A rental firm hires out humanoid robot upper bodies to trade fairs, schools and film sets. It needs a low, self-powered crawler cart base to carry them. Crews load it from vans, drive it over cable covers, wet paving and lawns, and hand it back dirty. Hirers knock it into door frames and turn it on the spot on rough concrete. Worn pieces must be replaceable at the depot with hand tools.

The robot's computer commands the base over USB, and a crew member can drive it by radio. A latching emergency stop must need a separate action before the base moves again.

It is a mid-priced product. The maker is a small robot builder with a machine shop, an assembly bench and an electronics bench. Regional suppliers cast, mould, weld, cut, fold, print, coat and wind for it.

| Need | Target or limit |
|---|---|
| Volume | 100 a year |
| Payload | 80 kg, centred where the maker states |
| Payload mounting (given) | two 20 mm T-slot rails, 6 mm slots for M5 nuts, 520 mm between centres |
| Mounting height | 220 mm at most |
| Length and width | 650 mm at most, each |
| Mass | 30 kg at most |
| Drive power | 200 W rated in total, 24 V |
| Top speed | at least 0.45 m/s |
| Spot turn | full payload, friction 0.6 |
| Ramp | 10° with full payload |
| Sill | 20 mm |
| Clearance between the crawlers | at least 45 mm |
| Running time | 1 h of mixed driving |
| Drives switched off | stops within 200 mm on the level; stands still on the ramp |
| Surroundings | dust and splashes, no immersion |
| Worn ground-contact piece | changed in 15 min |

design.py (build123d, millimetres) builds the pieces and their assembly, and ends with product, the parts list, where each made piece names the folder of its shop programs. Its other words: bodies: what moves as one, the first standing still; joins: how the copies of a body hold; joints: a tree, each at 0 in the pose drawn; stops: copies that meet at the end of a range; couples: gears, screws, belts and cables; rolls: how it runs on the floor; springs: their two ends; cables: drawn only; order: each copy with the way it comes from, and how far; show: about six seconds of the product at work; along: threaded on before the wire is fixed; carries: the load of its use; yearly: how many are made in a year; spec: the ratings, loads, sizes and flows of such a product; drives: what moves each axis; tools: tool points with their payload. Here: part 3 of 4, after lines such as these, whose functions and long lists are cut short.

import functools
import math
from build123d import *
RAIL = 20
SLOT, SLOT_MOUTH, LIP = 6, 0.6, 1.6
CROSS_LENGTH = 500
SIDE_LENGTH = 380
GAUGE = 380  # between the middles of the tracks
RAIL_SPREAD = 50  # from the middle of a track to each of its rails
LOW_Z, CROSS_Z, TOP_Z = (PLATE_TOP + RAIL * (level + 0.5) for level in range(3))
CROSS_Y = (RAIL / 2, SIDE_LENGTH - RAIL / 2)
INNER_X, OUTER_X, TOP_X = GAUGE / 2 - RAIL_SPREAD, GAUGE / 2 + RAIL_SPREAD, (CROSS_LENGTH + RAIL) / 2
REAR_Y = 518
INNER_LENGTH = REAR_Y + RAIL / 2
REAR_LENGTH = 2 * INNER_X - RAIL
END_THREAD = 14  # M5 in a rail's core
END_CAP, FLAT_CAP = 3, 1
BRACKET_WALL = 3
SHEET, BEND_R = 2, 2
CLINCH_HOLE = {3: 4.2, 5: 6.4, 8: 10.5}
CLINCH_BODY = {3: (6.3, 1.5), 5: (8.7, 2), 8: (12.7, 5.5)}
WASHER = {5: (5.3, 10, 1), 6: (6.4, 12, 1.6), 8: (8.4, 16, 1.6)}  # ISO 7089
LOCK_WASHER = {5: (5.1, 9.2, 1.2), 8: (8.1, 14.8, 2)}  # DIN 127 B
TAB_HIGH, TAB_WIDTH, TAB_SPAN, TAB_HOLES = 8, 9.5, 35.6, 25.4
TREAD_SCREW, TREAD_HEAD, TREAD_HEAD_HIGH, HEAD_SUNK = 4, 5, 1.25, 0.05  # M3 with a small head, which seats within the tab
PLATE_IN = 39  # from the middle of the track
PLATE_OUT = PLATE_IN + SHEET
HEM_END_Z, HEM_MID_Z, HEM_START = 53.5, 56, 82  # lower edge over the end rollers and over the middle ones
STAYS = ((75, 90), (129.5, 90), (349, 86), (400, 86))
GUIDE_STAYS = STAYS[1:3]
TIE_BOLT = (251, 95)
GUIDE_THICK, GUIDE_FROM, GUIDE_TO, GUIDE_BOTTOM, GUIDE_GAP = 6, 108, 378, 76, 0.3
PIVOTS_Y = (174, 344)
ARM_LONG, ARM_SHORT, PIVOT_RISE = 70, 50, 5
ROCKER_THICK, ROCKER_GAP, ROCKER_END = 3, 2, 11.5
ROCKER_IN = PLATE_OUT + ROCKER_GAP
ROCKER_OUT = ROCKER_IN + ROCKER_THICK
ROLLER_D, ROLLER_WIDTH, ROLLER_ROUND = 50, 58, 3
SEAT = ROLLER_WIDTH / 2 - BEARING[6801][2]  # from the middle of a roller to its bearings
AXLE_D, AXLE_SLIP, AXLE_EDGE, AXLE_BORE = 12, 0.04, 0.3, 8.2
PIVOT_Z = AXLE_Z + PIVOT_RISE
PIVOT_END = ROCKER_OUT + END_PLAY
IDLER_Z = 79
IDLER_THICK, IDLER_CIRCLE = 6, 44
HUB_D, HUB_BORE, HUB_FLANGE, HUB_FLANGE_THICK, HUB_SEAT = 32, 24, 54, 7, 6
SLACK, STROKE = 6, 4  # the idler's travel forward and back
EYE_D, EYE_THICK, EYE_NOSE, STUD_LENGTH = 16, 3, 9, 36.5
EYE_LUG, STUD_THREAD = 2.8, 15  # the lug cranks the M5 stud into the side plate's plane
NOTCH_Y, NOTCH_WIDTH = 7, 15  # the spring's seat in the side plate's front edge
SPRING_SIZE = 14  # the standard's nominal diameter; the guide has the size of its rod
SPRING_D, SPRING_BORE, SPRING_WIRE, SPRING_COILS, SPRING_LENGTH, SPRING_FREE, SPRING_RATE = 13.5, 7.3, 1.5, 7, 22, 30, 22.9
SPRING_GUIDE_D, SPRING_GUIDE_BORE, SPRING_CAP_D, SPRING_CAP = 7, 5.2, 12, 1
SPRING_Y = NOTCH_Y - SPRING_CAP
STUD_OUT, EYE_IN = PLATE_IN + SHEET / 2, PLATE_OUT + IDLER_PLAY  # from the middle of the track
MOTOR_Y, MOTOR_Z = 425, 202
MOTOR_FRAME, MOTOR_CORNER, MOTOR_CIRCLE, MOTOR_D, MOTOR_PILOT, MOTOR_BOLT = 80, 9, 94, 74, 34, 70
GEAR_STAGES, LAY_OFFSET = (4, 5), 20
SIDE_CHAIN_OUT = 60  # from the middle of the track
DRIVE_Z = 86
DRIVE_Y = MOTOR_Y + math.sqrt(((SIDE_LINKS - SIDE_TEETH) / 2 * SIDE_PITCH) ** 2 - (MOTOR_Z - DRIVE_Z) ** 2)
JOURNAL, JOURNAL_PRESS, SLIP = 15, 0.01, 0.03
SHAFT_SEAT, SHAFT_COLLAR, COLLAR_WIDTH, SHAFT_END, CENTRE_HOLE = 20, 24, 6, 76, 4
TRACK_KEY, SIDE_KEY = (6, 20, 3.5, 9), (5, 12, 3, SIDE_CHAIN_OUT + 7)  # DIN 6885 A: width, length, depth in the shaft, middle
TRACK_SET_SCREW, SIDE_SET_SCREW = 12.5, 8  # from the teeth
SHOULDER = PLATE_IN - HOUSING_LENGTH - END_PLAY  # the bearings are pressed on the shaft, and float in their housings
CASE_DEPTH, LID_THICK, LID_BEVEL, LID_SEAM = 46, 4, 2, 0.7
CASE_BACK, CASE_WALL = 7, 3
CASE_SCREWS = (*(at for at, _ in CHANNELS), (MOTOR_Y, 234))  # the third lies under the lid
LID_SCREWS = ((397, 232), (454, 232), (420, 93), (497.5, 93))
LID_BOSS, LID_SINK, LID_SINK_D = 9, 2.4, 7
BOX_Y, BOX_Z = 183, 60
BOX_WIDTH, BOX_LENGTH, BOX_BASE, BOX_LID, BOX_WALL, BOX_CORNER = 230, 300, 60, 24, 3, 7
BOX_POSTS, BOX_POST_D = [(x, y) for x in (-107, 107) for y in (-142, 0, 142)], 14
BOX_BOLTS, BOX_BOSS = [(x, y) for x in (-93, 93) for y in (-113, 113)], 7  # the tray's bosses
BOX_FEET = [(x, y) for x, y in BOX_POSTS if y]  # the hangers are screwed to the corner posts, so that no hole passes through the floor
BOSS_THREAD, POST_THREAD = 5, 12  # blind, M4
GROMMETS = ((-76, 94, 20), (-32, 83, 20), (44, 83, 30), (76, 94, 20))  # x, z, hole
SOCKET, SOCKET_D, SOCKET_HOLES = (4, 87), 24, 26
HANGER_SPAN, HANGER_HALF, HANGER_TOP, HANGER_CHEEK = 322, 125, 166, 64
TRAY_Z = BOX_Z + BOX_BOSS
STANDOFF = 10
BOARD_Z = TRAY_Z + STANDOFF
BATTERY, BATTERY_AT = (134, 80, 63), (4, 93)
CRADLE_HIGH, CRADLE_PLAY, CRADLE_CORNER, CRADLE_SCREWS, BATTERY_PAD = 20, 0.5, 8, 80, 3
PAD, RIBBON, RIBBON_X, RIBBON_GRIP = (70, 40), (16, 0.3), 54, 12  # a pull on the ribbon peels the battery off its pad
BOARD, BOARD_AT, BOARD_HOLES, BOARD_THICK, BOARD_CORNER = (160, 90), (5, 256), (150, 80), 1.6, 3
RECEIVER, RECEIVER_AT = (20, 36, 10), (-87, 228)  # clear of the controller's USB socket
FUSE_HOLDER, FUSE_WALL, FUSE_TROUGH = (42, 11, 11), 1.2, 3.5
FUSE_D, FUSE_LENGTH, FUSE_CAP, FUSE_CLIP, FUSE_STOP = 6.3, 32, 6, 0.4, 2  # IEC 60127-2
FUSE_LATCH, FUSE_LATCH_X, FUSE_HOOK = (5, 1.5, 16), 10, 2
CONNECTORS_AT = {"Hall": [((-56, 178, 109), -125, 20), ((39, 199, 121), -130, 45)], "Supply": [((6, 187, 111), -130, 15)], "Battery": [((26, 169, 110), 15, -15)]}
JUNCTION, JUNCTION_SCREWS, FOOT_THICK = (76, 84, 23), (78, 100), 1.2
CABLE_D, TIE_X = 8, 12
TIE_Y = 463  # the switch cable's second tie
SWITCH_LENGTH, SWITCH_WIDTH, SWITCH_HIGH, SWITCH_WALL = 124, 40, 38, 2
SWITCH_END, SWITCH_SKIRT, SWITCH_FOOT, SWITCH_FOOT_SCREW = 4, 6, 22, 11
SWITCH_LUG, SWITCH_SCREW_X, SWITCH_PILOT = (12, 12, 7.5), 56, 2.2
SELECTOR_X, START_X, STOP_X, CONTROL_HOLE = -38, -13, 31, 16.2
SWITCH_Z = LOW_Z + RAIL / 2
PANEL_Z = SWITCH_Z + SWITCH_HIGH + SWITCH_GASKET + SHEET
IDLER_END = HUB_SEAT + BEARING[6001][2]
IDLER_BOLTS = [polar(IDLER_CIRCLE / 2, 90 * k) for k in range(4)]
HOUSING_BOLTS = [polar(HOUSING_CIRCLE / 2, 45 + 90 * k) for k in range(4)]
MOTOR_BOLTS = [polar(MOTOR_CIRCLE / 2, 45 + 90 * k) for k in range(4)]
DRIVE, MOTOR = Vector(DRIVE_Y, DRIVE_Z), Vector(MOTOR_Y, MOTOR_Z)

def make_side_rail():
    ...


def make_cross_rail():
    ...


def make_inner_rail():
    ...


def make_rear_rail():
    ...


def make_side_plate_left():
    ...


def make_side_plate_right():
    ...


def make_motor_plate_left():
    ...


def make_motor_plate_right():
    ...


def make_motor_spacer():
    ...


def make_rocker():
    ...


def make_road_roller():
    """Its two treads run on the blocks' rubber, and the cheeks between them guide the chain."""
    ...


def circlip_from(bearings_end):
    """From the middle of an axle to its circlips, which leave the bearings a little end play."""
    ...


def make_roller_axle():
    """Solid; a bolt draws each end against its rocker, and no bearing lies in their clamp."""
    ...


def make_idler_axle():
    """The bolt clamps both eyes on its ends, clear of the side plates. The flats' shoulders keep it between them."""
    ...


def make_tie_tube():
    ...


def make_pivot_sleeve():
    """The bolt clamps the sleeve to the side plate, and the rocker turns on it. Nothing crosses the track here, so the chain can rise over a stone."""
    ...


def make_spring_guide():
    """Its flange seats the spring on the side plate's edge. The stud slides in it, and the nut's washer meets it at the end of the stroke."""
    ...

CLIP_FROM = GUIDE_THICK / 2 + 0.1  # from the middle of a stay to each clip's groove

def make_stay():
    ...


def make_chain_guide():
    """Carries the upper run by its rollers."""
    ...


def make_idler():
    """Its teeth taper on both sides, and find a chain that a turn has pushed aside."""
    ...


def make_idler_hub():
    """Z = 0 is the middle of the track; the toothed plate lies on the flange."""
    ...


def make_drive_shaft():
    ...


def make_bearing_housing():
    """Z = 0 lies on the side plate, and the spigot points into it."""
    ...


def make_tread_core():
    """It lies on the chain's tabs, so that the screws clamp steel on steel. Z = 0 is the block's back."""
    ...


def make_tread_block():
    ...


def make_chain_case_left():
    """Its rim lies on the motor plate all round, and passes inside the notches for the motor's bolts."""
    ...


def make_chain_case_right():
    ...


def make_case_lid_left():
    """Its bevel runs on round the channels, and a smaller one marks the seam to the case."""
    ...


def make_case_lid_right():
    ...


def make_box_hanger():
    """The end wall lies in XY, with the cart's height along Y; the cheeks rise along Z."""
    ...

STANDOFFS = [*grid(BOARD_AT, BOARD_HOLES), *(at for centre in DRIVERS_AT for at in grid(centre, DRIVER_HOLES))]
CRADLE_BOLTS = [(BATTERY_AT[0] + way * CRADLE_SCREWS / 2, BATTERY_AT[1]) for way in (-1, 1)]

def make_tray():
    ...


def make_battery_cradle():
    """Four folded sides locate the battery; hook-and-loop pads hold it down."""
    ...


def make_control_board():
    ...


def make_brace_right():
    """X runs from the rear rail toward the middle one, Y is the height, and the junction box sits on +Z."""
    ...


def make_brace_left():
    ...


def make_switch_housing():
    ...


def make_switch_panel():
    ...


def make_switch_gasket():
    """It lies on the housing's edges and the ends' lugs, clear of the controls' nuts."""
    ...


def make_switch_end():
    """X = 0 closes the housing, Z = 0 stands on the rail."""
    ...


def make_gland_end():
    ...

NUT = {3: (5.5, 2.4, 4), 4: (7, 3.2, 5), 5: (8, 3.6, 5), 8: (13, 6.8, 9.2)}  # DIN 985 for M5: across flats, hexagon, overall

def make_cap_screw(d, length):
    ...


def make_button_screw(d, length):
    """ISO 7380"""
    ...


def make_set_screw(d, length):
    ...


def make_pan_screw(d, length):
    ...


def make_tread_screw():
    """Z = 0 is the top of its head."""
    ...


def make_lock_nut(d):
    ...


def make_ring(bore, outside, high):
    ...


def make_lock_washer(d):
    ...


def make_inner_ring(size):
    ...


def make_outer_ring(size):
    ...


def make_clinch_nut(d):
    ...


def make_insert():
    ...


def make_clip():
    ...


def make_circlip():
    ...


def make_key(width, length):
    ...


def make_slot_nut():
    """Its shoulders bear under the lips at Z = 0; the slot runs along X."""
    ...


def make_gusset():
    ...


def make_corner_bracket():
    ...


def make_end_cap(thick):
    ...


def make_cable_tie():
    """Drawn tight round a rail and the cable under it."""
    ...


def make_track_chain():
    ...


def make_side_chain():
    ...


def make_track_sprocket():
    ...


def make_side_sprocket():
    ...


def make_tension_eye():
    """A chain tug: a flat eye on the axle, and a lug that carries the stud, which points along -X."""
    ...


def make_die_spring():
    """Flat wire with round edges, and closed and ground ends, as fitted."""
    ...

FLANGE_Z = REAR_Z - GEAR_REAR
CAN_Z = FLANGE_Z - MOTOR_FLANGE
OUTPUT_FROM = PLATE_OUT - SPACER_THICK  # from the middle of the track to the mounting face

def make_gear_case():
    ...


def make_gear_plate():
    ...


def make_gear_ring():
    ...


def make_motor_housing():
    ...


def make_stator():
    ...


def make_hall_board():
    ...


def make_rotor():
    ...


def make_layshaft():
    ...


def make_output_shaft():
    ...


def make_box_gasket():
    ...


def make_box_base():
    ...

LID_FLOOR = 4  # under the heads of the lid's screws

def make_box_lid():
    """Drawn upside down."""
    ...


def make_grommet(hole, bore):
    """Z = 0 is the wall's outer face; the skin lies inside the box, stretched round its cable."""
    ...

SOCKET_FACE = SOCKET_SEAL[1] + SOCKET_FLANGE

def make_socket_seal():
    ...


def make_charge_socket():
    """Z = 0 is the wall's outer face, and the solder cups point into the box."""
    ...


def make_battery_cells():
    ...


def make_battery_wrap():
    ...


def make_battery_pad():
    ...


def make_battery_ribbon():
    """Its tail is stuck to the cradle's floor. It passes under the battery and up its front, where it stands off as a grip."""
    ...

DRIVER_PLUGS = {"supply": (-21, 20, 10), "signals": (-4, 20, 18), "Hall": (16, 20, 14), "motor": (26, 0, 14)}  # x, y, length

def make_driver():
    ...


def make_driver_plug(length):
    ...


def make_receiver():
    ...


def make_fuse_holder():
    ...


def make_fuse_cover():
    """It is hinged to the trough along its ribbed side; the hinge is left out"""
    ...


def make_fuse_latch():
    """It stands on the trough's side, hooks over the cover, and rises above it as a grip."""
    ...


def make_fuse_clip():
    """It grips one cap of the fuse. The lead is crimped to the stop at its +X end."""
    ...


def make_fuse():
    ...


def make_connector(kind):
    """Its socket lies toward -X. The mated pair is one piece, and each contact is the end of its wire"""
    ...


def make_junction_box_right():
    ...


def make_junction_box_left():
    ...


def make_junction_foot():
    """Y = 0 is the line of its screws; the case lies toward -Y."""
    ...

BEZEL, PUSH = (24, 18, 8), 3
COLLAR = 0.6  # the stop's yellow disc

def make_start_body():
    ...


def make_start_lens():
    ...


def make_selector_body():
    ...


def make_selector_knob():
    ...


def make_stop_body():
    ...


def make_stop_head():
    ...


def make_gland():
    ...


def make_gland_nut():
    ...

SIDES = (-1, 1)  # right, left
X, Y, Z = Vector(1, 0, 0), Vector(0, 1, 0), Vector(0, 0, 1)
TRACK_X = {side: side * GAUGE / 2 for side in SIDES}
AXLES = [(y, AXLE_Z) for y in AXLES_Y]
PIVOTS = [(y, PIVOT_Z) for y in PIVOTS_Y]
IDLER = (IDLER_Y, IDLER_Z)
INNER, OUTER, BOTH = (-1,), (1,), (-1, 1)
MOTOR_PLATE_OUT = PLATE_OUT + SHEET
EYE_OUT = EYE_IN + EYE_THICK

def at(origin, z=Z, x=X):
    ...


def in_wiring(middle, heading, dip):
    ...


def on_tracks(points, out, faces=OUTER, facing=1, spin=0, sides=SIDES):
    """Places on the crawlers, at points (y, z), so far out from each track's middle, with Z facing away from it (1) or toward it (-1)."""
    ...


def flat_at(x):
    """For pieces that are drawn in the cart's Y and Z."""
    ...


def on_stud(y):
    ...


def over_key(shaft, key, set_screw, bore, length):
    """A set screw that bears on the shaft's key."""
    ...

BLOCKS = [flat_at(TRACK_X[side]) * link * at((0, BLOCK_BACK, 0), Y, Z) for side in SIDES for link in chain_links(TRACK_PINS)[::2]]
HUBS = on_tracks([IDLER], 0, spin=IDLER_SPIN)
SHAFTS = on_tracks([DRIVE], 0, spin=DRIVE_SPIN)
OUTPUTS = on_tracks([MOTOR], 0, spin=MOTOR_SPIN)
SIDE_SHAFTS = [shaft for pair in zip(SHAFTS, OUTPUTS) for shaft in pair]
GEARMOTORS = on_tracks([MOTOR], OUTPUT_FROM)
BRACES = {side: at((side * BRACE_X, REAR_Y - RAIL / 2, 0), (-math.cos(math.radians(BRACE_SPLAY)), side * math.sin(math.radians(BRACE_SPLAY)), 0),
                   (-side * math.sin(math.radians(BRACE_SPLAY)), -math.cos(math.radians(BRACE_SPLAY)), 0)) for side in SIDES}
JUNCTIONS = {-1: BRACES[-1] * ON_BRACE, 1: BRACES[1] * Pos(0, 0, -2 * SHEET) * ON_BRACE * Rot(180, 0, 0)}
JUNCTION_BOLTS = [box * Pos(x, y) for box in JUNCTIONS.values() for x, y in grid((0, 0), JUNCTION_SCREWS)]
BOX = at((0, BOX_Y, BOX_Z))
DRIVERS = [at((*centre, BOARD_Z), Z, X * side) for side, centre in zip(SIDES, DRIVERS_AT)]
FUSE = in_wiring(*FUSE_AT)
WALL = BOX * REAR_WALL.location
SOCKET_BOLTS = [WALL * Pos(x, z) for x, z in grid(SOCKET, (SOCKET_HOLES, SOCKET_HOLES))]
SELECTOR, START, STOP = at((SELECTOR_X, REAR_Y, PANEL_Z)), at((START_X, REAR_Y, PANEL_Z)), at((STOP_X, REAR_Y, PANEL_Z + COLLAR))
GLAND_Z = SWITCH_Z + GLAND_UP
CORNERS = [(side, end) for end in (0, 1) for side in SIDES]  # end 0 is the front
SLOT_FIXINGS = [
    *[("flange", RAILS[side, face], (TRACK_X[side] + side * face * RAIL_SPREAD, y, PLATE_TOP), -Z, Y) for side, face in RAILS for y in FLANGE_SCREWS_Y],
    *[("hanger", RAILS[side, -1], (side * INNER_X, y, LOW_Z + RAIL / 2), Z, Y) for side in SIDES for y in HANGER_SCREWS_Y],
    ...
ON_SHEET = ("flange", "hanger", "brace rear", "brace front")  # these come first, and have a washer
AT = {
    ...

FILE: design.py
    "Corner bracket": [at((TRACK_X[side] + side * face * RAIL_SPREAD, CROSS_Y[end] + (1 - 2 * end) * RAIL / 2, LOW_Z + RAIL / 2), Z, Y * (1 - 2 * end))
                       for side, end in CORNERS for face in BOTH],
    "Gusset": [at((side * CROSS_LENGTH / 2, y, CROSS_Z + RAIL / 2), Z, X * -side) for side in SIDES for y in CROSS_Y],
    "End cap": [*(at((side * x, 0, LOW_Z), -Y) for x in (INNER_X, OUTER_X) for side in SIDES), *(at((side * INNER_X, INNER_LENGTH, LOW_Z), Y) for side in SIDES)],
    "Flat cap": [at((side * CROSS_LENGTH / 2, y, CROSS_Z), X * side, Z) for y in CROSS_Y for side in SIDES],
    "Slot nut": [at(point, normal, along) * Pos(0, 0, -LIP) for _, _, point, normal, along in SLOT_FIXINGS],
    "Slot screw": [at(point, normal, along) * Pos(0, 0, BRACKET_WALL) for _, _, point, normal, along in SLOT_FIXINGS],
    "Slot washer": [at(point, normal, along) * Pos(0, 0, SHEET) for job, _, point, normal, along in SLOT_FIXINGS if job in ON_SHEET],
    "Cable tie": [at((TIE_X, CROSS_Y[1], CROSS_Z), X, Y), at((INNER_X, TIE_Y, LOW_Z), -Y, -X)],
    # crawler units
    "Side plate left": [flat_at(TRACK_X[side] + PLATE_IN) for side in SIDES],
    "Side plate right": [flat_at(TRACK_X[side] - PLATE_IN) for side in SIDES],
    "Stay": on_tracks(STAYS, 0),
    "Stay washer": [*on_tracks(STAYS, PLATE_OUT, INNER), *on_tracks(STAYS[:-1], PLATE_OUT), *on_tracks(STAYS[-1:], MOTOR_PLATE_OUT)],
    "Chain guide": [flat_at(TRACK_X[side] - GUIDE_THICK / 2) for side in SIDES],
    "Guide clip": on_tracks(GUIDE_STAYS, CLIP_FROM + 0.025, BOTH, spin=90),
    "Tie tube": on_tracks([TIE_BOLT], 0),
    "Tie washer": on_tracks([TIE_BOLT], PLATE_OUT, BOTH),
    "Tie lock washer": on_tracks([TIE_BOLT], PLATE_OUT + WASHER[8][2], BOTH),
    "Tie bolt": on_tracks([TIE_BOLT], PLATE_OUT + WASHER[8][2] + LOCK_WASHER[8][2], BOTH),
    "Pivot nut": on_tracks(PIVOTS, PLATE_IN, BOTH, facing=-1),
    "Pivot sleeve": on_tracks(PIVOTS, PLATE_OUT, BOTH),
    "Pivot washer": on_tracks(PIVOTS, PIVOT_END, BOTH),
    "Pivot lock washer": on_tracks(PIVOTS, PIVOT_END + WASHER[8][2], BOTH),
    "Pivot bolt": on_tracks(PIVOTS, PIVOT_END + WASHER[8][2] + LOCK_WASHER[8][2], BOTH),
    "Rocker": [at((TRACK_X[side] + side * face * (ROCKER_IN + ROCKER_THICK / 2) - way * ROCKER_THICK / 2, y, PIVOT_Z), X * way, Y * way)
               for side in SIDES for y, way in zip(PIVOTS_Y, (-1, 1)) for face in BOTH],
    "Road roller": on_tracks(AXLES, 0),
    "Roller bearing": on_tracks(AXLES, SEAT, BOTH),
    "Roller axle": on_tracks(AXLES, 0),
    "Roller circlip": on_tracks(AXLES, circlip_from(ROLLER_WIDTH / 2), BOTH),
    "Roller lock washer": on_tracks(AXLES, ROCKER_OUT, BOTH),
    "Roller bolt": on_tracks(AXLES, ROCKER_OUT + LOCK_WASHER[8][2], BOTH),
    "Idler hub": HUBS,
    "Idler": [hub * Pos(0, 0, -IDLER_THICK / 2) for hub in HUBS],
    "Idler screw": [hub * Pos(bolt.X, bolt.Y, IDLER_THICK / 2) for hub in HUBS for bolt in IDLER_BOLTS],
    "Idler axle": on_tracks([IDLER], 0),
    "Idler bearing": on_tracks([IDLER], HUB_SEAT, BOTH),
    "Idler circlip": on_tracks([IDLER], circlip_from(IDLER_END), BOTH),
    "Tension eye": on_tracks([IDLER], EYE_IN, BOTH),
    "Idler washer": on_tracks([IDLER], EYE_OUT, BOTH),
    "Idler lock washer": on_tracks([IDLER], EYE_OUT + WASHER[8][2]),
    "Idler bolt": on_tracks([IDLER], EYE_OUT + WASHER[8][2] + LOCK_WASHER[8][2]),
    "Idler nut": on_tracks([IDLER], EYE_OUT + WASHER[8][2], INNER),
    "Spring guide": on_stud(NOTCH_Y),
    "Tension spring": on_stud(SPRING_Y),
    "Tension washer": on_stud(SPRING_Y - SPRING_LENGTH),
    "Tension nut": on_stud(SPRING_Y - SPRING_LENGTH - WASHER[5][2]),
    "Track chain": [flat_at(TRACK_X[side]) for side in SIDES],
    "Tread block": BLOCKS,
    "Tread core": BLOCKS,
    "Tread screw": [block * at((way * TAB_HOLES / 2, 0, HEAD_SUNK), -Z) for block in BLOCKS for way in BOTH],
    # drives
    "Bearing housing": on_tracks([DRIVE], PLATE_IN, BOTH),
    "Shaft bearing": on_tracks([DRIVE], SHOULDER, BOTH),
    "Housing screw": [place for side in SIDES for faces, out in ((INNER, PLATE_OUT), (OUTER, MOTOR_PLATE_OUT))
                      for place in on_tracks([DRIVE + bolt for bolt in HOUSING_BOLTS], out, faces, sides=(side,))],
    "Drive shaft": SHAFTS,
    "Track sprocket": SHAFTS,
    "Track key": [shaft * at((SHAFT_SEAT / 2 - TRACK_KEY[2], 0, TRACK_KEY[3]), X, Z) for shaft in SHAFTS],
    "Track set screw": [over_key(shaft, TRACK_KEY, TRACK_SET_SCREW, SHAFT_SEAT, 6) for shaft in SHAFTS],
    "Side sprocket": [shaft * Pos(0, 0, SIDE_CHAIN_OUT) for shaft in SIDE_SHAFTS],
    "Side key": [shaft * at((JOURNAL / 2 - SIDE_KEY[2], 0, SIDE_KEY[3]), X, Z) for shaft in SIDE_SHAFTS],
    "Side set screw": [over_key(shaft, SIDE_KEY, SIDE_CHAIN_OUT + SIDE_SET_SCREW, JOURNAL, 5) for shaft in SIDE_SHAFTS],
    "Side chain": [flat_at(side * (GAUGE / 2 + SIDE_CHAIN_OUT)) for side in SIDES],
    "Motor plate right": [flat_at(-GAUGE / 2 - PLATE_OUT)],
    "Motor plate left": [flat_at(GAUGE / 2 + PLATE_OUT)],
    "Motor spacer": GEARMOTORS,
    "Gearmotor": GEARMOTORS,
    "Layshaft": [motor * Pos(LAY_OFFSET, 0) for motor in GEARMOTORS],
    "Output shaft": [shaft * Pos(0, 0, OUTPUT_FROM) for shaft in OUTPUTS],
    "Motor washer": on_tracks([MOTOR + bolt for bolt in MOTOR_BOLTS], MOTOR_PLATE_OUT),
    "Motor bolt": on_tracks([MOTOR + bolt for bolt in MOTOR_BOLTS], MOTOR_PLATE_OUT + WASHER[6][2]),
    "Lip screw": [at((side * OUTER_X, SIDE_LENGTH + SHEET, LOW_Z), Y) for side in SIDES],
    "Chain case right": [flat_at(-GAUGE / 2 - MOTOR_PLATE_OUT)],
    "Chain case left": [flat_at(GAUGE / 2 + MOTOR_PLATE_OUT)],
    "Case lid right": [flat_at(-GAUGE / 2 - MOTOR_PLATE_OUT - CASE_DEPTH)],
    "Case lid left": [flat_at(GAUGE / 2 + MOTOR_PLATE_OUT + CASE_DEPTH)],
    "Case nut": [*on_tracks(CASE_SCREWS[::2], PLATE_OUT, facing=-1), *on_tracks(CASE_SCREWS[1:2], PLATE_IN, facing=-1)],
    "Case screw": on_tracks(CASE_SCREWS, MOTOR_PLATE_OUT + CASE_BACK + CASE_WALL),
    "Lid insert": on_tracks(LID_SCREWS, MOTOR_PLATE_OUT + CASE_DEPTH),
    "Lid screw": on_tracks(LID_SCREWS, MOTOR_PLATE_OUT + CASE_DEPTH + LID_THICK - LID_SINK),
    # electronics box
    "Box hanger": [at((0, BOX_Y + end * HANGER_SPAN / 2, 0), Y * -end, X * end) for end in (-1, 1)],
    "Box base": [BOX],
    "Box lid": [BOX * at((0, 0, BOX_BASE + BOX_LID), -Z)],
    "Box screw": [BOX * Pos(x, y, BOX_BASE + LID_FLOOR) for x, y in BOX_POSTS],
    "Tray": [BOX * Pos(0, 0, BOX_BOSS)],
    "Tray screw": [BOX * Pos(x, y, BOX_BOSS + SHEET) for x, y in BOX_BOLTS],
    "Hanger screw": [BOX * at((x, y, -SHEET), -Z) for x, y in BOX_FEET],
    "Standoff": [at((x, y, TRAY_Z)) for x, y in STANDOFFS],
    "Board screw": [at((x, y, BOARD_Z + BOARD_THICK)) for x, y in STANDOFFS],
    "Control board": [at((*BOARD_AT, BOARD_Z))],
    "Motor driver": DRIVERS,
    **{f"Driver {name} plug": [driver * at((x, y, BOARD_THICK), Z, X if y else -Y) for driver in DRIVERS] for name, (x, y, _) in DRIVER_PLUGS.items()},
    "Radio receiver": [at((*RECEIVER_AT, TRAY_Z + SHEET))],
    "Fuse holder": [FUSE],
    "Fuse latch": [FUSE * Pos(way * FUSE_LATCH_X, FUSE_HOLDER[1] / 2, FUSE_WALL - FUSE_HOLDER[2] / 2) for way in BOTH],
    "Fuse clip": [FUSE * Rot(0, 0, turn) * Pos(FUSE_LENGTH / 2, 0) for turn in (180, 0)],
    **{f"{kind} connector": [in_wiring(*place) for place in places] for kind, places in CONNECTORS_AT.items()},
    "Battery cradle": [at((*BATTERY_AT, TRAY_Z + SHEET))],
    "Cradle nut": [at((x, y, TRAY_Z), -Z) for x, y in CRADLE_BOLTS],
    "Cradle screw": [at((x, y, TRAY_Z + 2 * SHEET)) for x, y in CRADLE_BOLTS],
    "Battery pad": [at((*BATTERY_AT, TRAY_Z + 2 * SHEET))],
    "Battery ribbon": [at((BATTERY_AT[0] + RIBBON_X, BATTERY_AT[1], TRAY_Z + 2 * SHEET))],
    "Battery": [at((*BATTERY_AT, TRAY_Z + 2 * SHEET + BATTERY_PAD))],
    "Grommet": [WALL * Pos(x, z) for x, z, _ in GROMMETS[:2]],
    "Large grommet": [WALL * Pos(*GROMMETS[2][:2])],
    "Blind grommet": [WALL * Pos(*GROMMETS[3][:2])],
    "Charge socket": [WALL * Pos(*SOCKET)],
    "Socket screw": [bolt * at((0, 0, -SOCKET_FACE), -Z) for bolt in SOCKET_BOLTS],
    "Socket nut": [bolt * Pos(0, 0, BOX_WALL) for bolt in SOCKET_BOLTS],
    # braces and switch box
    "Brace right": [BRACES[-1]],
    "Brace left": [BRACES[1]],
    "Junction box right": [JUNCTIONS[-1]],
    "Junction box left": [JUNCTIONS[1]],
    "Junction foot": [box * Rot(0, 0, turn) * Pos(0, JUNCTION_SCREWS[1] / 2) for box in JUNCTIONS.values() for turn in (0, 180)],
    "Junction screw": [bolt * Pos(0, 0, FOOT_THICK) for bolt in JUNCTION_BOLTS],
    "Junction nut": [bolt * at((0, 0, -SHEET), -Z) for bolt in JUNCTION_BOLTS],
    "Switch housing": [at((0, REAR_Y, SWITCH_Z), X, Y)],
    "Switch gasket": [at((0, REAR_Y, SWITCH_Z + SWITCH_HIGH))],
    "Switch panel": [at((0, REAR_Y, PANEL_Z - SHEET))],
    "Switch end": [at((-SWITCH_LENGTH / 2, REAR_Y, SWITCH_Z), Z, -X)],
    "Gland end": [at((SWITCH_LENGTH / 2, REAR_Y, SWITCH_Z))],
    "Panel screw": [at((side * SWITCH_SCREW_X, REAR_Y, PANEL_Z)) for side in SIDES],
    "Gland": [at((SWITCH_LENGTH / 2 + SWITCH_END, REAR_Y, GLAND_Z), X, Z)],
    "Gland nut": [at((SWITCH_LENGTH / 2, REAR_Y, GLAND_Z), -X, Z)],
    "Selector": [SELECTOR],
    "Start button": [START],
    "Stop button": [STOP],
    "Stop disc": [at((STOP_X, REAR_Y, PANEL_Z))],
    "Control nut": [at((x, REAR_Y, PANEL_Z - SHEET), -Z) for x in (SELECTOR_X, START_X, STOP_X)],
}
AT["Stay screw"] = [washer * Pos(0, 0, LOCK_WASHER[5][2]) for washer in AT["Stay washer"]]
# Parts of one unit stand in one place.
UNITS = {
    "Roller bearing": ["Roller inner ring"], "Idler bearing": ["Idler inner ring"], "Shaft bearing": ["Shaft inner ring"],
    "Gearmotor": ["Gear plate", "Gear ring", "Motor housing", "Stator", "Hall board", "Rotor"], "Box base": ["Box gasket"], "Battery": ["Battery wrap"],
    "Charge socket": ["Socket seal"], "Fuse holder": ["Fuse cover", "Charge fuse"],
    "Selector": ["Selector knob"], "Start button": ["Start lens"], "Stop button": ["Stop head"],
}
AT.update({part: AT[unit] for unit, parts in UNITS.items() for part in parts})


def copies(name, piece):
    return [place * piece for place in AT[name]]


if __name__ == "__main__":
    assembly = Compound(children=[
        *copies("Inner rail", make_inner_rail()),  # Inner rail
        *copies("Side rail", make_side_rail()),  # Side rail
        *copies("Cross rail", make_cross_rail()),  # Cross rail
        *copies("Rear rail", make_rear_rail()),  # Rear rail
        *copies("Rail screw", make_button_screw(5, 12)),  # Rail screw
        *copies("Corner bracket", make_corner_bracket()),  # Corner bracket
        *copies("Gusset", make_gusset()),  # Gusset
        *copies("End cap", make_end_cap(END_CAP)),  # End cap
        *copies("Flat cap", make_end_cap(FLAT_CAP)),  # Flat cap
        *copies("Slot nut", make_slot_nut()),  # Slot nut
        *copies("Slot screw", make_cap_screw(5, 8)),  # Slot screw
        *copies("Slot washer", make_ring(*WASHER[5])),  # Slot washer
        *copies("Cable tie", make_cable_tie()),  # Cable tie
        *copies("Side plate left", make_side_plate_left()),  # Side plate left
        *copies("Side plate right", make_side_plate_right()),  # Side plate right
        *copies("Stay", make_stay()),  # Stay
        *copies("Stay washer", make_lock_washer(5)),  # Stay washer
        *copies("Stay screw", make_cap_screw(5, 16)),  # Stay screw
        *copies("Chain guide", make_chain_guide()),  # Chain guide
        *copies("Guide clip", make_clip()),  # Guide clip
        *copies("Tie tube", make_tie_tube()),  # Tie tube
        *copies("Tie bolt", make_cap_screw(8, 20)),  # Tie bolt
        *copies("Tie washer", make_ring(*WASHER[8])),  # Tie washer
        *copies("Tie lock washer", make_lock_washer(8)),  # Tie lock washer
        *copies("Pivot sleeve", make_pivot_sleeve()),  # Pivot sleeve
        *copies("Pivot washer", make_ring(*WASHER[8])),  # Pivot washer
        *copies("Pivot lock washer", make_lock_washer(8)),  # Pivot lock washer
        *copies("Pivot bolt", make_cap_screw(8, 20)),  # Pivot bolt
        *copies("Pivot nut", make_clinch_nut(8)),  # Pivot nut
        *copies("Rocker", make_rocker()),  # Rocker
        *copies("Road roller", make_road_roller()),  # Road roller
        *copies("Roller bearing", make_outer_ring(6801)),  # Roller bearing
        *copies("Roller inner ring", make_inner_ring(6801)),  # Roller inner ring
        *copies("Roller axle", make_roller_axle()),  # Roller axle
        *copies("Roller circlip", make_circlip()),  # Roller circlip
        *copies("Roller lock washer", make_lock_washer(8)),  # Roller lock washer
        *copies("Roller bolt", make_cap_screw(8, 20)),  # Roller bolt
        *copies("Idler", make_idler()),  # Idler
        *copies("Idler hub", make_idler_hub()),  # Idler hub

        *copies("Idler screw", make_cap_screw(5, 12)),  # Idler screw
        *copies("Idler axle", make_idler_axle()),  # Idler axle
        *copies("Idler bearing", make_outer_ring(6001)),  # Idler bearing
        *copies("Idler inner ring", make_inner_ring(6001)),  # Idler inner ring
        *copies("Idler circlip", make_circlip()),  # Idler circlip
        *copies("Tension eye", make_tension_eye()),  # Tension eye
        *copies("Idler washer", make_ring(*WASHER[8])),  # Idler washer
        *copies("Idler lock washer", make_lock_washer(8)),  # Idler lock washer
        *copies("Idler bolt", make_cap_screw(8, 110)),  # Idler bolt
        *copies("Idler nut", make_lock_nut(8)),  # Idler nut
        *copies("Tension spring", make_die_spring()),  # Tension spring
        *copies("Spring guide", make_spring_guide()),  # Spring guide
        *copies("Tension washer", make_ring(*WASHER[5])),  # Tension washer
        *copies("Tension nut", make_lock_nut(5)),  # Tension nut
        *copies("Track chain", make_track_chain()),  # Track chain
        *copies("Tread block", make_tread_block()),  # Tread block
        *copies("Tread core", make_tread_core()),  # Tread core
        *copies("Tread screw", make_tread_screw()),  # Tread screw
        *copies("Bearing housing", make_bearing_housing()),  # Bearing housing
        *copies("Shaft bearing", make_outer_ring(6002)),  # Shaft bearing
        *copies("Shaft inner ring", make_inner_ring(6002)),  # Shaft inner ring
        *copies("Housing screw", make_cap_screw(5, 12)),  # Housing screw
        *copies("Drive shaft", make_drive_shaft()),  # Drive shaft
        *copies("Track sprocket", make_track_sprocket()),  # Track sprocket
        *copies("Track key", make_key(*TRACK_KEY[:2])),  # Track key
        *copies("Track set screw", make_set_screw(6, 6)),  # Track set screw
        *copies("Side sprocket", make_side_sprocket()),  # Side sprocket
        *copies("Side key", make_key(*SIDE_KEY[:2])),  # Side key
        *copies("Side set screw", make_set_screw(4, 5)),  # Side set screw
        *copies("Side chain", make_side_chain()),  # Side chain
        *copies("Motor plate right", make_motor_plate_right()),  # Motor plate right
        *copies("Motor plate left", make_motor_plate_left()),  # Motor plate left
        *copies("Motor spacer", make_motor_spacer()),  # Motor spacer
        *copies("Gearmotor", make_gear_case()),  # Gearmotor
        *copies("Gear plate", make_gear_plate()),  # Gear plate
        *copies("Gear ring", make_gear_ring()),  # Gear ring
        *copies("Motor housing", make_motor_housing()),  # Motor housing
        *copies("Stator", make_stator()),  # Stator
        *copies("Hall board", make_hall_board()),  # Hall board
        *copies("Rotor", make_rotor()),  # Rotor
        *copies("Layshaft", make_layshaft()),  # Layshaft
        *copies("Output shaft", make_output_shaft()),  # Output shaft
        *copies("Lip screw", make_cap_screw(5, 12)),  # Lip screw
        *copies("Motor washer", make_ring(*WASHER[6])),  # Motor washer
        *copies("Motor bolt", make_cap_screw(6, MOTOR_BOLT)),  # Motor bolt
        *copies("Chain case right", make_chain_case_right()),  # Chain case right
        *copies("Chain case left", make_chain_case_left()),  # Chain case left
        *copies("Case lid right", make_case_lid_right()),  # Case lid right
        *copies("Case lid left", make_case_lid_left()),  # Case lid left
        *copies("Case nut", make_clinch_nut(5)),  # Case nut
        *copies("Case screw", make_cap_screw(5, 16)),  # Case screw
        *copies("Lid insert", make_insert()),  # Lid insert
        *copies("Lid screw", make_pan_screw(3, 8)),  # Lid screw
        *copies("Box hanger", make_box_hanger()),  # Box hanger
        *copies("Box base", make_box_base()),  # Box base
        *copies("Box gasket", make_box_gasket()),  # Box gasket
        *copies("Box lid", make_box_lid()),  # Box lid
        *copies("Box screw", make_pan_screw(4, 12)),  # Box screw
        *copies("Tray", make_tray()),  # Tray
        *copies("Hanger screw", make_cap_screw(4, 10)),  # Hanger screw
        *copies("Tray screw", make_pan_screw(4, 6)),  # Tray screw
        *copies("Standoff", make_ring(3, CLINCH_HOLE[3], STANDOFF)),  # Standoff
        *copies("Board screw", make_pan_screw(3, 6)),  # Board screw
        *copies("Control board", make_control_board()),  # Control board
        *copies("Motor driver", make_driver()),  # Motor driver
        *copies("Driver supply plug", make_driver_plug(DRIVER_PLUGS["supply"][2])),  # Driver supply plug
        *copies("Driver signals plug", make_driver_plug(DRIVER_PLUGS["signals"][2])),  # Driver signals plug
        *copies("Driver Hall plug", make_driver_plug(DRIVER_PLUGS["Hall"][2])),  # Driver Hall plug
        *copies("Driver motor plug", make_driver_plug(DRIVER_PLUGS["motor"][2])),  # Driver motor plug
        *copies("Radio receiver", make_receiver()),  # Radio receiver
        *copies("Fuse holder", make_fuse_holder()),  # Fuse holder
        *copies("Fuse cover", make_fuse_cover()),  # Fuse cover
        *copies("Fuse latch", make_fuse_latch()),  # Fuse latch
        *copies("Fuse clip", make_fuse_clip()),  # Fuse clip
        *copies("Charge fuse", make_fuse()),  # Charge fuse
        *copies("Hall connector", make_connector("Hall")),  # Hall connector
        *copies("Supply connector", make_connector("Supply")),  # Supply connector
        *copies("Battery connector", make_connector("Battery")),  # Battery connector
        *copies("Battery cradle", make_battery_cradle()),  # Battery cradle
        *copies("Cradle nut", make_clinch_nut(3)),  # Cradle nut
        *copies("Cradle screw", make_pan_screw(3, 6)),  # Cradle screw
        *copies("Battery pad", make_battery_pad()),  # Battery pad
        *copies("Battery ribbon", make_battery_ribbon()),  # Battery ribbon
        *copies("Battery", make_battery_cells()),  # Battery
        *copies("Battery wrap", make_battery_wrap()),  # Battery wrap
        *copies("Grommet", make_grommet(GROMMETS[0][2], CABLE_D)),  # Grommet
        *copies("Large grommet", make_grommet(GROMMETS[2][2], CABLE_D)),  # Large grommet
        *copies("Blind grommet", make_grommet(GROMMETS[3][2], 0)),  # Blind grommet
        *copies("Charge socket", make_charge_socket()),  # Charge socket
        *copies("Socket seal", make_socket_seal()),  # Socket seal
        *copies("Socket screw", make_pan_screw(3, 12)),  # Socket screw
        *copies("Socket nut", make_lock_nut(3)),  # Socket nut
        *copies("Brace right", make_brace_right()),  # Brace right
        *copies("Brace left", make_brace_left()),  # Brace left
        *copies("Junction box right", make_junction_box_right()),  # Junction box right
        *copies("Junction box left", make_junction_box_left()),  # Junction box left
        *copies("Junction foot", make_junction_foot()),  # Junction foot
        *copies("Junction screw", make_cap_screw(4, 10)),  # Junction screw
        *copies("Junction nut", make_lock_nut(4)),  # Junction nut
        *copies("Switch housing", make_switch_housing()),  # Switch housing
        *copies("Switch gasket", make_switch_gasket()),  # Switch gasket
        *copies("Switch panel", make_switch_panel()),  # Switch panel
        *copies("Switch end", make_switch_end()),  # Switch end
        *copies("Gland end", make_gland_end()),  # Gland end
        *copies("Panel screw", make_pan_screw(2.9, 9.5)),  # Panel screw
        *copies("Gland", make_gland()),  # Gland
        *copies("Gland nut", make_gland_nut()),  # Gland nut
        *copies("Selector", make_selector_body()),  # Selector
        *copies("Selector knob", make_selector_knob()),  # Selector knob
        *copies("Start button", make_start_body()),  # Start button
        *copies("Start lens", make_start_lens()),  # Start lens
        *copies("Stop button", make_stop_body()),  # Stop button
        *copies("Stop head", make_stop_head()),  # Stop head
        *copies("Stop disc", make_ring(CONTROL_HOLE, 33, COLLAR)),  # Stop disc
        *copies("Control nut", make_ring(16, 20, 4)),  # Control nut
    ])


# ================================================================ Product
def every(*pieces):
    return [f"{piece}-{k + 1}" for piece in pieces for k in range(len(AT[piece]))]


def share(k, parts, *pieces):
    """The k-th of so many equal shares of each piece's copies."""
    return [name for piece in pieces for name in every(piece)[k * len(AT[piece]) // parts:(k + 1) * len(AT[piece]) // parts]]


def made(material, finish, **more):
    return {"material": material, "finish": finish, **more}


def unit(name, material, finish, grams, **more):
    return {"bought": name, "material": material, "finish": finish, "grams": grams, **more}


def standard(name, *pieces, finish="zinc steel"):
    return {piece: {"bought": name, "finish": finish} for piece in pieces}


def thread(d, pitch, start, end, male=False):
    return {"male": male, "d": d, "pitch": pitch, "from": list(start), "to": list(end)}


STAINLESS, ALLOY, GREY_COVER, PALE = "stainless steel", "aluminium", "#7c7e78 plastic", "#d4d4ce"
MADE = {
    **{name: made("aluminium 6063-T6", ALLOY) for name in ("Inner rail", "Cross rail", "Switch housing")},
    "Side rail": made("aluminium 6063-T6", ALLOY, threads=[thread(5, 0.8, (0, 0, SIDE_LENGTH), (0, 0, SIDE_LENGTH - END_THREAD))]),
    "Rear rail": made("aluminium 6063-T6", ALLOY, threads=[thread(5, 0.8, (0, 0, end), (0, 0, abs(end - END_THREAD))) for end in (0, REAR_LENGTH)]),
    **{name: made("stainless steel 304", STAINLESS) for name in ("Side plate left", "Side plate right", "Motor plate left", "Motor plate right", "Rocker", "Idler")},
    **{name: made("stainless steel 303", STAINLESS) for name in ("Roller axle", "Idler axle", "Spring guide")},
    **{name: made("aluminium 6061-T6", ALLOY) for name in ("Stay", "Tie tube", "Bearing housing", "Idler hub", "Motor spacer")},
    **{name: made("aluminium 5052-H32", ALLOY) for name in ("Tray", "Battery cradle", "Switch panel")},
    **{name: made("PA12", GREY_COVER) for name in ("Chain case left", "Chain case right", "Case lid left", "Case lid right")},
    **{name: made("PA12", f"{PALE} plastic") for name in ("Switch end", "Gland end")},
    **{name: made("steel DC01", "black paint") for name in ("Brace left", "Brace right")},
    "Box hanger": made("steel DC01", f"{PALE} paint"),
    "Pivot sleeve": made("phosphor bronze", "bronze"),
    "Road roller": made("acetal (POM)", "white plastic"),
    "Chain guide": made("acetal (POM)", "black plastic"),
    "Tread block": made("rubber NR", "black rubber"),
    "Switch gasket": made("rubber EPDM", "black rubber"),
    "Tread core": made("structural steel S355", "dark grey steel"),
    "Drive shaft": made("steel C45", "blackened steel"),
    "Control board": made("FR4", "green plastic"),
}
GEARMOTOR = "brushless DC motor 24 V 100 W, 0.4 N m, with Hall sensors and 20:1 gearbox, 80 mm frame"
ENCLOSURE, PACK = "enclosure base 230 x 300 x 60 with gasket, IP65", "LiFePO4 battery 25.6 V 6 Ah with 30 A protection board and thermistor"
DRIVER_BOARD, JUNCTION_BOX = "brushless motor driver 24 V 100 W, 9 A peak", "sealed junction box 76 x 84 x 23 with terminal strip and feet"
SELECTOR_SWITCH, START_SWITCH = "selector switch 16 mm, two positions with detents, 30 V 3 A", "push button 16 mm, sprung, 1 NO, 30 V 3 A"
STOP_SWITCH = "low-profile latching mushroom stop switch for a 16 mm hole, 1 NC, 30 V 3 A"
CHARGE_SOCKET = "flanged panel socket with flat seal, 2 poles, 10 A"
IN_LINE_FUSE = f"in-line fuse holder with clear cover, 32 V, with a 3 A glass fuse {FUSE_D} x {FUSE_LENGTH}"
BARREL = [thread(16, 1, (0, 0, -10), (0, 0, 0), male=True)]
BOUGHT = {
    **standard("ISO4762 M4x10", "Junction screw", "Hanger screw"), **standard("ISO7045 M4x6", "Tray screw"), **standard("ISO4762 M5x8", "Slot screw"),
    **standard("ISO4762 M5x12", "Housing screw", "Idler screw", "Lip screw"), **standard("ISO4762 M5x16", "Stay screw", "Case screw"),
    **standard("ISO7380 M5x12", "Rail screw"),
    **standard(f"ISO4762 M6x{MOTOR_BOLT}", "Motor bolt", finish="blackened steel"),
    **standard("ISO4762 M8x20", "Tie bolt", "Pivot bolt", "Roller bolt"), **standard("ISO4762 M8x110", "Idler bolt"),
    **standard("ISO7045 M3x6", "Board screw", "Cradle screw"), **standard("ISO7045 M3x8", "Lid screw"), **standard("ISO7045 M3x12", "Socket screw"),
    **standard("ISO7045 M4x12", "Box screw"), **standard("TAPPING 2.9x9.5", "Panel screw"),
    **standard("ISO4026 M6x6", "Track set screw", finish="blackened steel"), **standard("ISO4026 M4x5", "Side set screw", finish="blackened steel"),
    **standard("ISO10511 M3", "Socket nut"), **standard("ISO10511 M4", "Junction nut"),
    **standard("ISO7040 M8", "Idler nut"),
    **standard("ISO7089 M5", "Slot washer", "Tension washer"), **standard("ISO7089 M6", "Motor washer"),
    **standard("ISO7089 M8", "Tie washer", "Pivot washer", "Idler washer"),
    **standard("DIN6799 8", "Guide clip"), **standard("CLINCH M3", "Cradle nut"),
    **standard("STANDOFF M3x10", "Standoff"), **standard("INSERT M3x6", "Lid insert", finish="brass"),
    **standard("BEARING 6801", "Roller bearing", "Roller inner ring", finish="dark grey steel"),
    **standard("BEARING 6001", "Idler bearing", "Idler inner ring", finish="steel"),
    **standard("BEARING 6002", "Shaft bearing", "Shaft inner ring", finish="steel"),
    "Stay washer": unit("spring lock washer M5, DIN 127 B, 5.1 x 9.2 x 1.2", "spring steel", "zinc steel", 0.4),
    **{name: unit("spring lock washer M8, DIN 127 B, 8.1 x 14.8 x 2", "spring steel", "zinc steel", 1.8)
       for name in ("Tie lock washer", "Pivot lock washer", "Roller lock washer", "Idler lock washer")},
    **{name: unit("shaft circlip DIN 471 12 x 1, groove 11.5 x 1.1", "spring steel", "blackened spring steel", 0.5) for name in ("Roller circlip", "Idler circlip")},
    "Pivot nut": unit("self-clinching nut M8, hardened, for stainless sheet", "stainless steel 420", STAINLESS, 3.5,
                      threads=[thread(8, 1.25, (0, 0, -0.9), (0, 0, CLINCH_BODY[8][1]))]),
    "Case nut": unit("self-clinching nut M5, hardened, for stainless sheet", "stainless steel 420", STAINLESS, 0.7,
                     threads=[thread(5, 0.8, (0, 0, -0.9), (0, 0, CLINCH_BODY[5][1]))]),
    "Tread screw": unit(f"small-head countersunk screw M3 x {TREAD_SCREW}, head {TREAD_HEAD} x {TREAD_HEAD_HIGH}, with locking patch", "steel", "zinc steel", 0.3,
                        threads=[thread(3, 0.5, (0, 0, -TREAD_HEAD_HIGH), (0, 0, -TREAD_SCREW), male=True)]),
    "Slot nut": unit("T-slot nut for profile 20, slot 6, M5, with sprung ball, steel", "mild steel", "zinc steel", 2.7, threads=[thread(5, 0.8, (0, 0, 1.3), (0, 0, -3.1))]),
    "Corner bracket": unit("die-cast corner bracket 30 x 18 with tabs, for profile 20", "aluminium A380", ALLOY, 9),
    "Gusset": unit("die-cast gusset bracket 29 x 29 with tabs, for profile 20", "aluminium A380", ALLOY, 12),
    "End cap": unit("end cap for profile 20", "PA6", f"{PALE} plastic", 1.5),
    "Flat cap": unit("flat end cap for profile 20", "PA6", "#b4b4ae plastic", 0.7),
    "Cable tie": unit("cable tie 3.6 x 140, nylon, 180 N", "PA6", "black plastic", 0.6, flexible=True),
    "Track chain": unit("roller chain 08A-1 with countersunk K1 attachments on every outer link, 90 pitches with rivet link", "steel", "dark grey steel", 900),
    "Side chain": unit("roller chain 05B-1, simplex, 46 pitches with connecting link", "steel", "grey steel", 70),
    "Track sprocket": unit("sprocket 08A-1, 19 teeth, bore 20, keyway 6", "steel C45", "blackened steel", 350,
                           threads=[thread(6, 1, (20, 0, TRACK_SET_SCREW), (12.8, 0, TRACK_SET_SCREW))]),
    "Side sprocket": unit("sprocket 05B-1, 15 teeth, bore 15, keyway 5", "steel C45", "steel", 72, threads=[thread(4, 0.7, (15, 0, SIDE_SET_SCREW), (9.8, 0, SIDE_SET_SCREW))]),
    "Track key": unit("parallel key DIN6885 A 6 x 6 x 20, steel C45", "steel C45", "steel", 5.3),
    "Side key": unit("parallel key DIN6885 A 5 x 5 x 12, steel C45", "steel C45", "steel", 2.1),
    "Tension eye": unit("chain tug, eye 8, stud M5", "mild steel", "zinc steel", 10,
                        threads=[thread(5, 0.8, *[(run - EYE_NOSE - STUD_LENGTH, 0, STUD_OUT - EYE_IN) for run in (STUD_THREAD, 0)], male=True)]),
    "Tension nut": unit("low nylon-insert lock nut M5, DIN 985, 8 across flats, 5 high", "steel", "zinc steel", 1.3, threads=[thread(5, 0.8, (0, 0, 0), (0, 0, NUT[5][2]))]),
    "Tension spring": unit(f"die spring JIS B 5012 blue, {SPRING_SIZE} x {SPRING_GUIDE_D}, free length {SPRING_FREE}, {SPRING_RATE} N/mm", "spring steel", "#2470c8 paint", 7),
    "Gearmotor": unit(GEARMOTOR, "aluminium A380", "black paint", 270),
    "Gear plate": unit(GEARMOTOR, "steel", "steel", 95),
    "Gear ring": unit(GEARMOTOR, "aluminium A380", "black paint", 60),
    "Motor housing": unit(GEARMOTOR, "aluminium 6061-T6", ALLOY, 300,
                          threads=[thread(6, 1, (bolt.X, bolt.Y, FLANGE_Z), (bolt.X, bolt.Y, CAN_Z)) for bolt in MOTOR_BOLTS]),
    "Stator": unit(GEARMOTOR, "electrical steel M400-50A", "copper", 480),
    "Hall board": unit(GEARMOTOR, "FR4", "green plastic", 9),
    "Rotor": unit(GEARMOTOR, "steel", "steel", 290),
    "Layshaft": unit(GEARMOTOR, "steel", "steel", 62),
    "Output shaft": unit(GEARMOTOR, "steel", "steel", 150),
    "Box base": unit(ENCLOSURE, "ABS", f"{PALE} plastic", 470, threads=[  # in brass inserts
        *[thread(4, 0.7, (x, y, BOX_BASE), (x, y, BOX_BASE - POST_THREAD)) for x, y in BOX_POSTS], *[thread(4, 0.7, (x, y, 0), (x, y, POST_THREAD)) for x, y in BOX_FEET],
        *[thread(4, 0.7, (x, y, BOX_BOSS), (x, y, BOX_BOSS - BOSS_THREAD)) for x, y in BOX_BOLTS]]),
    "Box gasket": unit(ENCLOSURE, "silicone", "dark grey rubber", 3),
    "Box lid": unit("clear enclosure lid 230 x 300 x 24", "PC", "clear", 330),
    "Motor driver": unit(DRIVER_BOARD, "FR4", "dark grey plastic", 90),
    **{f"Driver {name} plug": unit(DRIVER_BOARD, "PA6", "white plastic", 2) for name in DRIVER_PLUGS},
    "Radio receiver": unit("radio control receiver 2.4 GHz, 5 V 40 mA, with inner aerial and adhesive back", "ABS", "black plastic", 8),
    "Fuse holder": unit(IN_LINE_FUSE, "PC", "#5a605c plastic", 1),
    "Fuse cover": unit(IN_LINE_FUSE, "PC", "#dce4e4 plastic", 1.6),  # clear, with a frosted face
    "Fuse latch": unit(IN_LINE_FUSE, "PA6", "white plastic", 0.2),
    "Fuse clip": unit(IN_LINE_FUSE, "brass", "nickel brass", 1),
    "Charge fuse": unit(IN_LINE_FUSE, "glass", "clear", 2),
    "Hall connector": unit("latching wire-to-wire plug and socket, 5 poles, 2 mm pitch, 3 A", "PA6", "white plastic", 1.7),
    "Supply connector": unit("latching wire-to-wire plug and socket, 2 poles, 4 mm pitch, 10 A", "PA6", "white plastic", 2.2),
    "Battery connector": unit("latching wire-to-wire plug and socket, 2 poles, 3.5 mm bullets, 30 A", "PA6", "#3c78c8 plastic", 6),
    "Battery": unit(PACK, "FR4", "#b4a85a plastic", 1300),
    "Battery wrap": unit(PACK, "PVC", "#4f8ce0 plastic", 25),
    "Battery pad": unit("self-adhesive hook-and-loop pads 70 x 40, 3 thick when closed", "PA6", "black plastic", 3.5),  # the pair is one piece
    "Battery ribbon": unit("battery pull ribbon 16 x 0.3, polyester, with adhesive tail", "PET", "black plastic", 0.8, flexible=True),
    "Grommet": unit("rubber grommet with a skin for a 20 mm hole, 3 mm panel", "rubber EPDM", "black rubber", 3),
    "Large grommet": unit("rubber grommet with a skin for a 30 mm hole, 3 mm panel", "rubber EPDM", "black rubber", 5),
    "Blind grommet": unit("rubber grommet, blind, for a 20 mm hole, 3 mm panel", "rubber EPDM", "black rubber", 3),
    "Charge socket": unit(CHARGE_SOCKET, "zinc", "dark grey steel", 30),
    "Socket seal": unit(CHARGE_SOCKET, "rubber EPDM", "black rubber", 1),
    **{name: unit(JUNCTION_BOX, "PC", "black plastic", 85) for name in ("Junction box right", "Junction box left")},
    "Junction foot": unit(JUNCTION_BOX, "stainless steel 304", STAINLESS, 16),
    "Gland": unit("nylon cable gland, M16 thread, 20 across flats, for an 8 mm cable", "PA6", "#e4d8b4 plastic", 6, threads=[thread(16, 1.5, (0, 0, 0), (0, 0, -9), male=True)]),
    "Gland nut": unit("gland lock nut M16 x 1.5, nylon", "PA6", "#e4d8b4 plastic", 1, threads=[thread(16, 1.5, (0, 0, 0), (0, 0, 4))]),
    "Selector": unit(SELECTOR_SWITCH, "PA6", "black plastic", 7, threads=BARREL),
    "Selector knob": unit(SELECTOR_SWITCH, "PA6", "black plastic", 2),
    "Start button": unit(START_SWITCH, "PA6", "black plastic", 7, threads=BARREL),
    "Start lens": unit(START_SWITCH, "PC", "#28c850 plastic", 1.5),
    "Stop button": unit(STOP_SWITCH, "PA6", "black plastic", 12, threads=BARREL),
    "Stop head": unit(STOP_SWITCH, "PA6", "red plastic", 6),
    "Stop disc": unit("yellow disc for a 16 mm emergency stop", "PC", "yellow plastic", 0.5),
    "Control nut": unit("fixing ring M16 x 1 for panel controls", "PA6", "grey plastic", 0.6, threads=[thread(16, 1, (0, 0, 0), (0, 0, 4))]),
}

HAND = ("right", "left")
LIFT = {"end": math.degrees(math.asin((HEM_END_Z - (AXLE_D - AXLE_SLIP) / 2 - PIVOT_Z) / math.hypot(ARM_LONG, PIVOT_RISE)) + math.atan2(PIVOT_RISE, ARM_LONG)),
        "middle": math.degrees(math.asin((HEM_MID_Z - (AXLE_D - AXLE_SLIP) / 2 - PIVOT_Z) / math.hypot(ARM_SHORT, PIVOT_RISE)) + math.atan2(PIVOT_RISE, ARM_SHORT))}


def plate_of(k, face):
    return f"Side plate {HAND[SIDES[k] * face > 0]}-{k + 1}"


def hinge(name, on, moves, point, **more):
    return {"name": name, "type": "hinge", "on": on, "moves": moves, "at": list(point), "axis": [1, 0, 0], **more}


bodies = {"frame": every("Cross rail"), "selector knob": ["Selector knob-1"], "start lens": ["Start lens-1"], "stop head": ["Stop head-1"]}
joints, stops, couples, springs, drives = [], [], [], [], []
for k, (side, hand) in enumerate(zip(SIDES, HAND)):
    x = TRACK_X[side]
    bodies[f"{hand} drive shaft"] = [*share(k, 2, "Drive shaft", "Track sprocket", "Track key", "Track set screw", "Shaft inner ring"),
                                     *share(2 * k, 4, "Side sprocket", "Side key", "Side set screw")]
    bodies[f"{hand} output shaft"] = [*share(k, 2, "Output shaft"), *share(2 * k + 1, 4, "Side sprocket", "Side key", "Side set screw")]
    bodies[f"{hand} layshaft"], bodies[f"{hand} rotor"] = share(k, 2, "Layshaft"), share(k, 2, "Rotor")
    bodies[f"{hand} idler axle"] = share(k, 2, "Idler axle", "Idler inner ring", "Idler circlip", "Tension eye", "Idler washer", "Idler lock washer",
                                         "Idler bolt", "Idler nut", "Tension washer", "Tension nut")
    bodies[f"{hand} idler"] = share(k, 2, "Idler", "Idler hub", "Idler screw", "Idler bearing")
    joints += [hinge(f"{hand} track", "frame", f"{hand} drive shaft", (x, DRIVE_Y, DRIVE_Z)),
               hinge(f"{hand} output", "frame", f"{hand} output shaft", (x + side * OUTPUT_FROM, MOTOR_Y, MOTOR_Z)),
               hinge(f"{hand} layshaft", "frame", f"{hand} layshaft", (x, MOTOR_Y + LAY_OFFSET, MOTOR_Z)),
               hinge(f"{hand} rotor", "frame", f"{hand} rotor", (x + side * (OUTPUT_FROM + CAN_Z), MOTOR_Y, MOTOR_Z)),
               {"name": f"{hand} tension", "type": "slide", "on": "frame", "moves": f"{hand} idler axle", "at": [x, *IDLER], "axis": [0, 1, 0], "range": [-SLACK, STROKE]},
               hinge(f"{hand} idler", f"{hand} idler axle", f"{hand} idler", (x, *IDLER))]
    stops += [{"joint": f"{hand} tension", "at": -SLACK, "between": [f"Idler axle-{k + 1}", plate_of(k, 1)]},
              {"joint": f"{hand} tension", "at": STROKE, "between": [f"Tension washer-{2 * k + 2}", f"Spring guide-{2 * k + 2}"]}]
    couples += [{"follows": f"{hand} output", "drive": f"{hand} track", "between": [f"Side sprocket-{2 * k + 2}", f"Side sprocket-{2 * k + 1}"], "belt": f"Side chain-{k + 1}"},
                {"follows": f"{hand} idler", "drive": f"{hand} track", "between": [f"Idler-{k + 1}", f"Track sprocket-{k + 1}"], "belt": f"Track chain-{k + 1}"},
                {"follows": f"{hand} layshaft", "drive": f"{hand} output", "ratio": -GEAR_STAGES[1], "between": [f"Layshaft-{k + 1}", f"Output shaft-{k + 1}"], "unit": True},
                {"follows": f"{hand} rotor", "drive": f"{hand} layshaft", "ratio": -GEAR_STAGES[0], "between": [f"Rotor-{k + 1}", f"Layshaft-{k + 1}"], "unit": True}]
    springs += [{"copy": f"Tension spring-{2 * k + j + 1}", "from": ["frame", [x + side * face * STUD_OUT, SPRING_Y, IDLER_Z]],
                 "to": [f"{hand} idler axle", [x + side * face * STUD_OUT, SPRING_Y - SPRING_LENGTH, IDLER_Z]]} for j, face in enumerate(BOTH)]
    drives.append({"joint": f"{hand} track", "by": [f"Stator-{k + 1}", f"Rotor-{k + 1}"], "rated": 7, "peak": 10.5, "speed": 780, "brake": False})
    for end, name in enumerate((f"{hand} front bogie", f"{hand} rear bogie")):
        bogie = 2 * k + end
        swing = [-LIFT["middle"], LIFT["end"]] if end else [-LIFT["end"], LIFT["middle"]]
        bodies[name] = share(bogie, 4, "Rocker", "Roller inner ring", "Roller axle", "Roller circlip", "Roller lock washer", "Roller bolt")
        joints.append(hinge(name, "frame", name, (x, *PIVOTS[end]), range=swing, holds_by="load"))
        for j in (0, 1):
            roller = 2 * bogie + j
            wheel = f"{hand} roller {roller % 4 + 1}"
            bodies[wheel] = share(roller, 8, "Road roller", "Roller bearing")
            joints.append(hinge(wheel, name, wheel, (x, *AXLES[roller % 4])))
            stops.append({"joint": name, "at": swing[j], "between": [f"Roller axle-{roller + 1}", plate_of(k, 1)]})
joints += [
    {"name": "power", "type": "hinge", "on": "frame", "moves": "selector knob", "at": [SELECTOR_X, REAR_Y, PANEL_Z], "axis": [0, 0, 1], "range": [0, 90],
     "holds_by": ["Selector-1", "Selector knob-1"]},
    {"name": "start", "type": "slide", "on": "frame", "moves": "start lens", "at": [START_X, REAR_Y, PANEL_Z], "axis": [0, 0, -1], "range": [0, PUSH],
     "holds_by": ["Start button-1", "Start lens-1"]},
    {"name": "emergency stop", "type": "slide", "on": "frame", "moves": "stop head", "at": [STOP_X, REAR_Y, PANEL_Z], "axis": [0, 0, -1], "range": [0, PUSH],
     "holds_by": ["Stop button-1", "Stop head-1"]},
]

joins = [
    *[[ring, f"{seat}-{k // per + 1}", "press"] for bearing, seat, per in (("Roller bearing", "Road roller", 2), ("Idler bearing", "Idler hub", 2),
      ("Shaft inner ring", "Drive shaft", 2)) for k, ring in enumerate(every(bearing))],
    *[[cap, bar, "press"] for cap, bar in zip(every("End cap"), [*every("Inner rail"), *every("Side rail")[:2], *every("Inner rail")])],
    *[[cap, f"Cross rail-{k // 2 + 1}", "press"] for k, cap in enumerate(every("Flat cap"))],
    *[[block, core, "overmould"] for block, core in zip(every("Tread block"), every("Tread core"))],
    *[[clip, f"{kind} axle-{k // 2 + 1}", "snap"] for kind in ("Roller", "Idler") for k, clip in enumerate(every(f"{kind} circlip"))],
    *[[nut, plate_of(k, BOTH[n % 2]), "press"] for k in (0, 1) for n, nut in enumerate(share(k, 2, "Pivot nut"))],
    *[[nut, plate, "press"] for nut, plate in zip(every("Case nut"), ["Motor plate right-1"] * 2 + ["Motor plate left-1"] * 2 + [plate_of(k, 1) for k in (0, 1)])],
    *[[insert, f"Chain case {hand}-1", "press"] for k, hand in enumerate(HAND) for insert in share(k, 2, "Lid insert")],  # knurled, and set hot
    *[[name, "Tray-1", "press"] for name in every("Standoff", "Cradle nut")],
    *[[name, "Box base-1", "snap"] for name in every("Grommet", "Large grommet", "Blind grommet")],
    *[[clip, f"Stay-{len(STAYS) * (k // 4) + k % 4 // 2 + 2}", "snap"] for k, clip in enumerate(every("Guide clip"))],
    ["Radio receiver-1", "Tray-1", "glue"], ["Battery pad-1", "Battery cradle-1", "glue"], ["Battery ribbon-1", "Battery cradle-1", "glue"],
    ["Battery wrap-1", "Battery pad-1", "rests"],  # hook-and-loop holds it down with some 85 N
    ["Cable tie-1", "Cross rail-2", "tie"], ["Cable tie-2", "Inner rail-2", "tie"],
]


# ---- Order of assembly. Screws into metal that have neither lock nut nor spring washer go in with medium threadlocker.
# Torques: M8 15 N m, M6 7 N m, M5 4 N m, the tread screws 1 N m.
# The M5 screws whose heads bear on nylon, in the feet of the chain cases and the switch box, take 0.4 N m; their threadlocker keeps them.
def put(names, way=None, travel=30):
    step = {"put": [names] if isinstance(names, str) else list(names)}
    return step if way is None else {**step, "from": [round(v, 4) for v in way], "travel": travel}


def group(name, *steps):
    return {"group": name, "steps": list(steps)}


def axis_of(copy):
    piece, _, number = copy.rpartition("-")
    place = AT[piece][int(number) - 1]
    return (place * Pos(Z)).position - place.position


def drive_in(names, travel=20, sense=1):
    """Steps that bring each copy in along its own axis; those that come the same way share a step."""
    ways = {}
    for name in names:
        ways.setdefault(tuple(round(v, 4) + 0 for v in axis_of(name) * sense), []).append(name)
    return [put(same, way, travel) for way, same in ways.items()]


def fixings(piece, job=None, bar=None):
    return [name for name, fixing in zip(every(piece), SLOT_FIXINGS) if job in (None, fixing[0]) and bar in (None, fixing[1])]


def screw_to_slots(job, bar=None):
    return [*drive_in(fixings("Slot washer", job, bar), 4, 1), *drive_in(fixings("Slot screw", job, bar), 9)]


def loaded(bar):
    """A rail with its nuts slid in from one end."""
    return [put(bar), put(fixings("Slot nut", bar=bar), axis_of(bar), INNER_LENGTH)]


def bearings(k, parts, kind, travel=15):
    return [put(rings, axis_of(rings[0]), travel) for rings in zip(share(k, parts, f"{kind} bearing"), share(k, parts, f"{kind} inner ring"))]
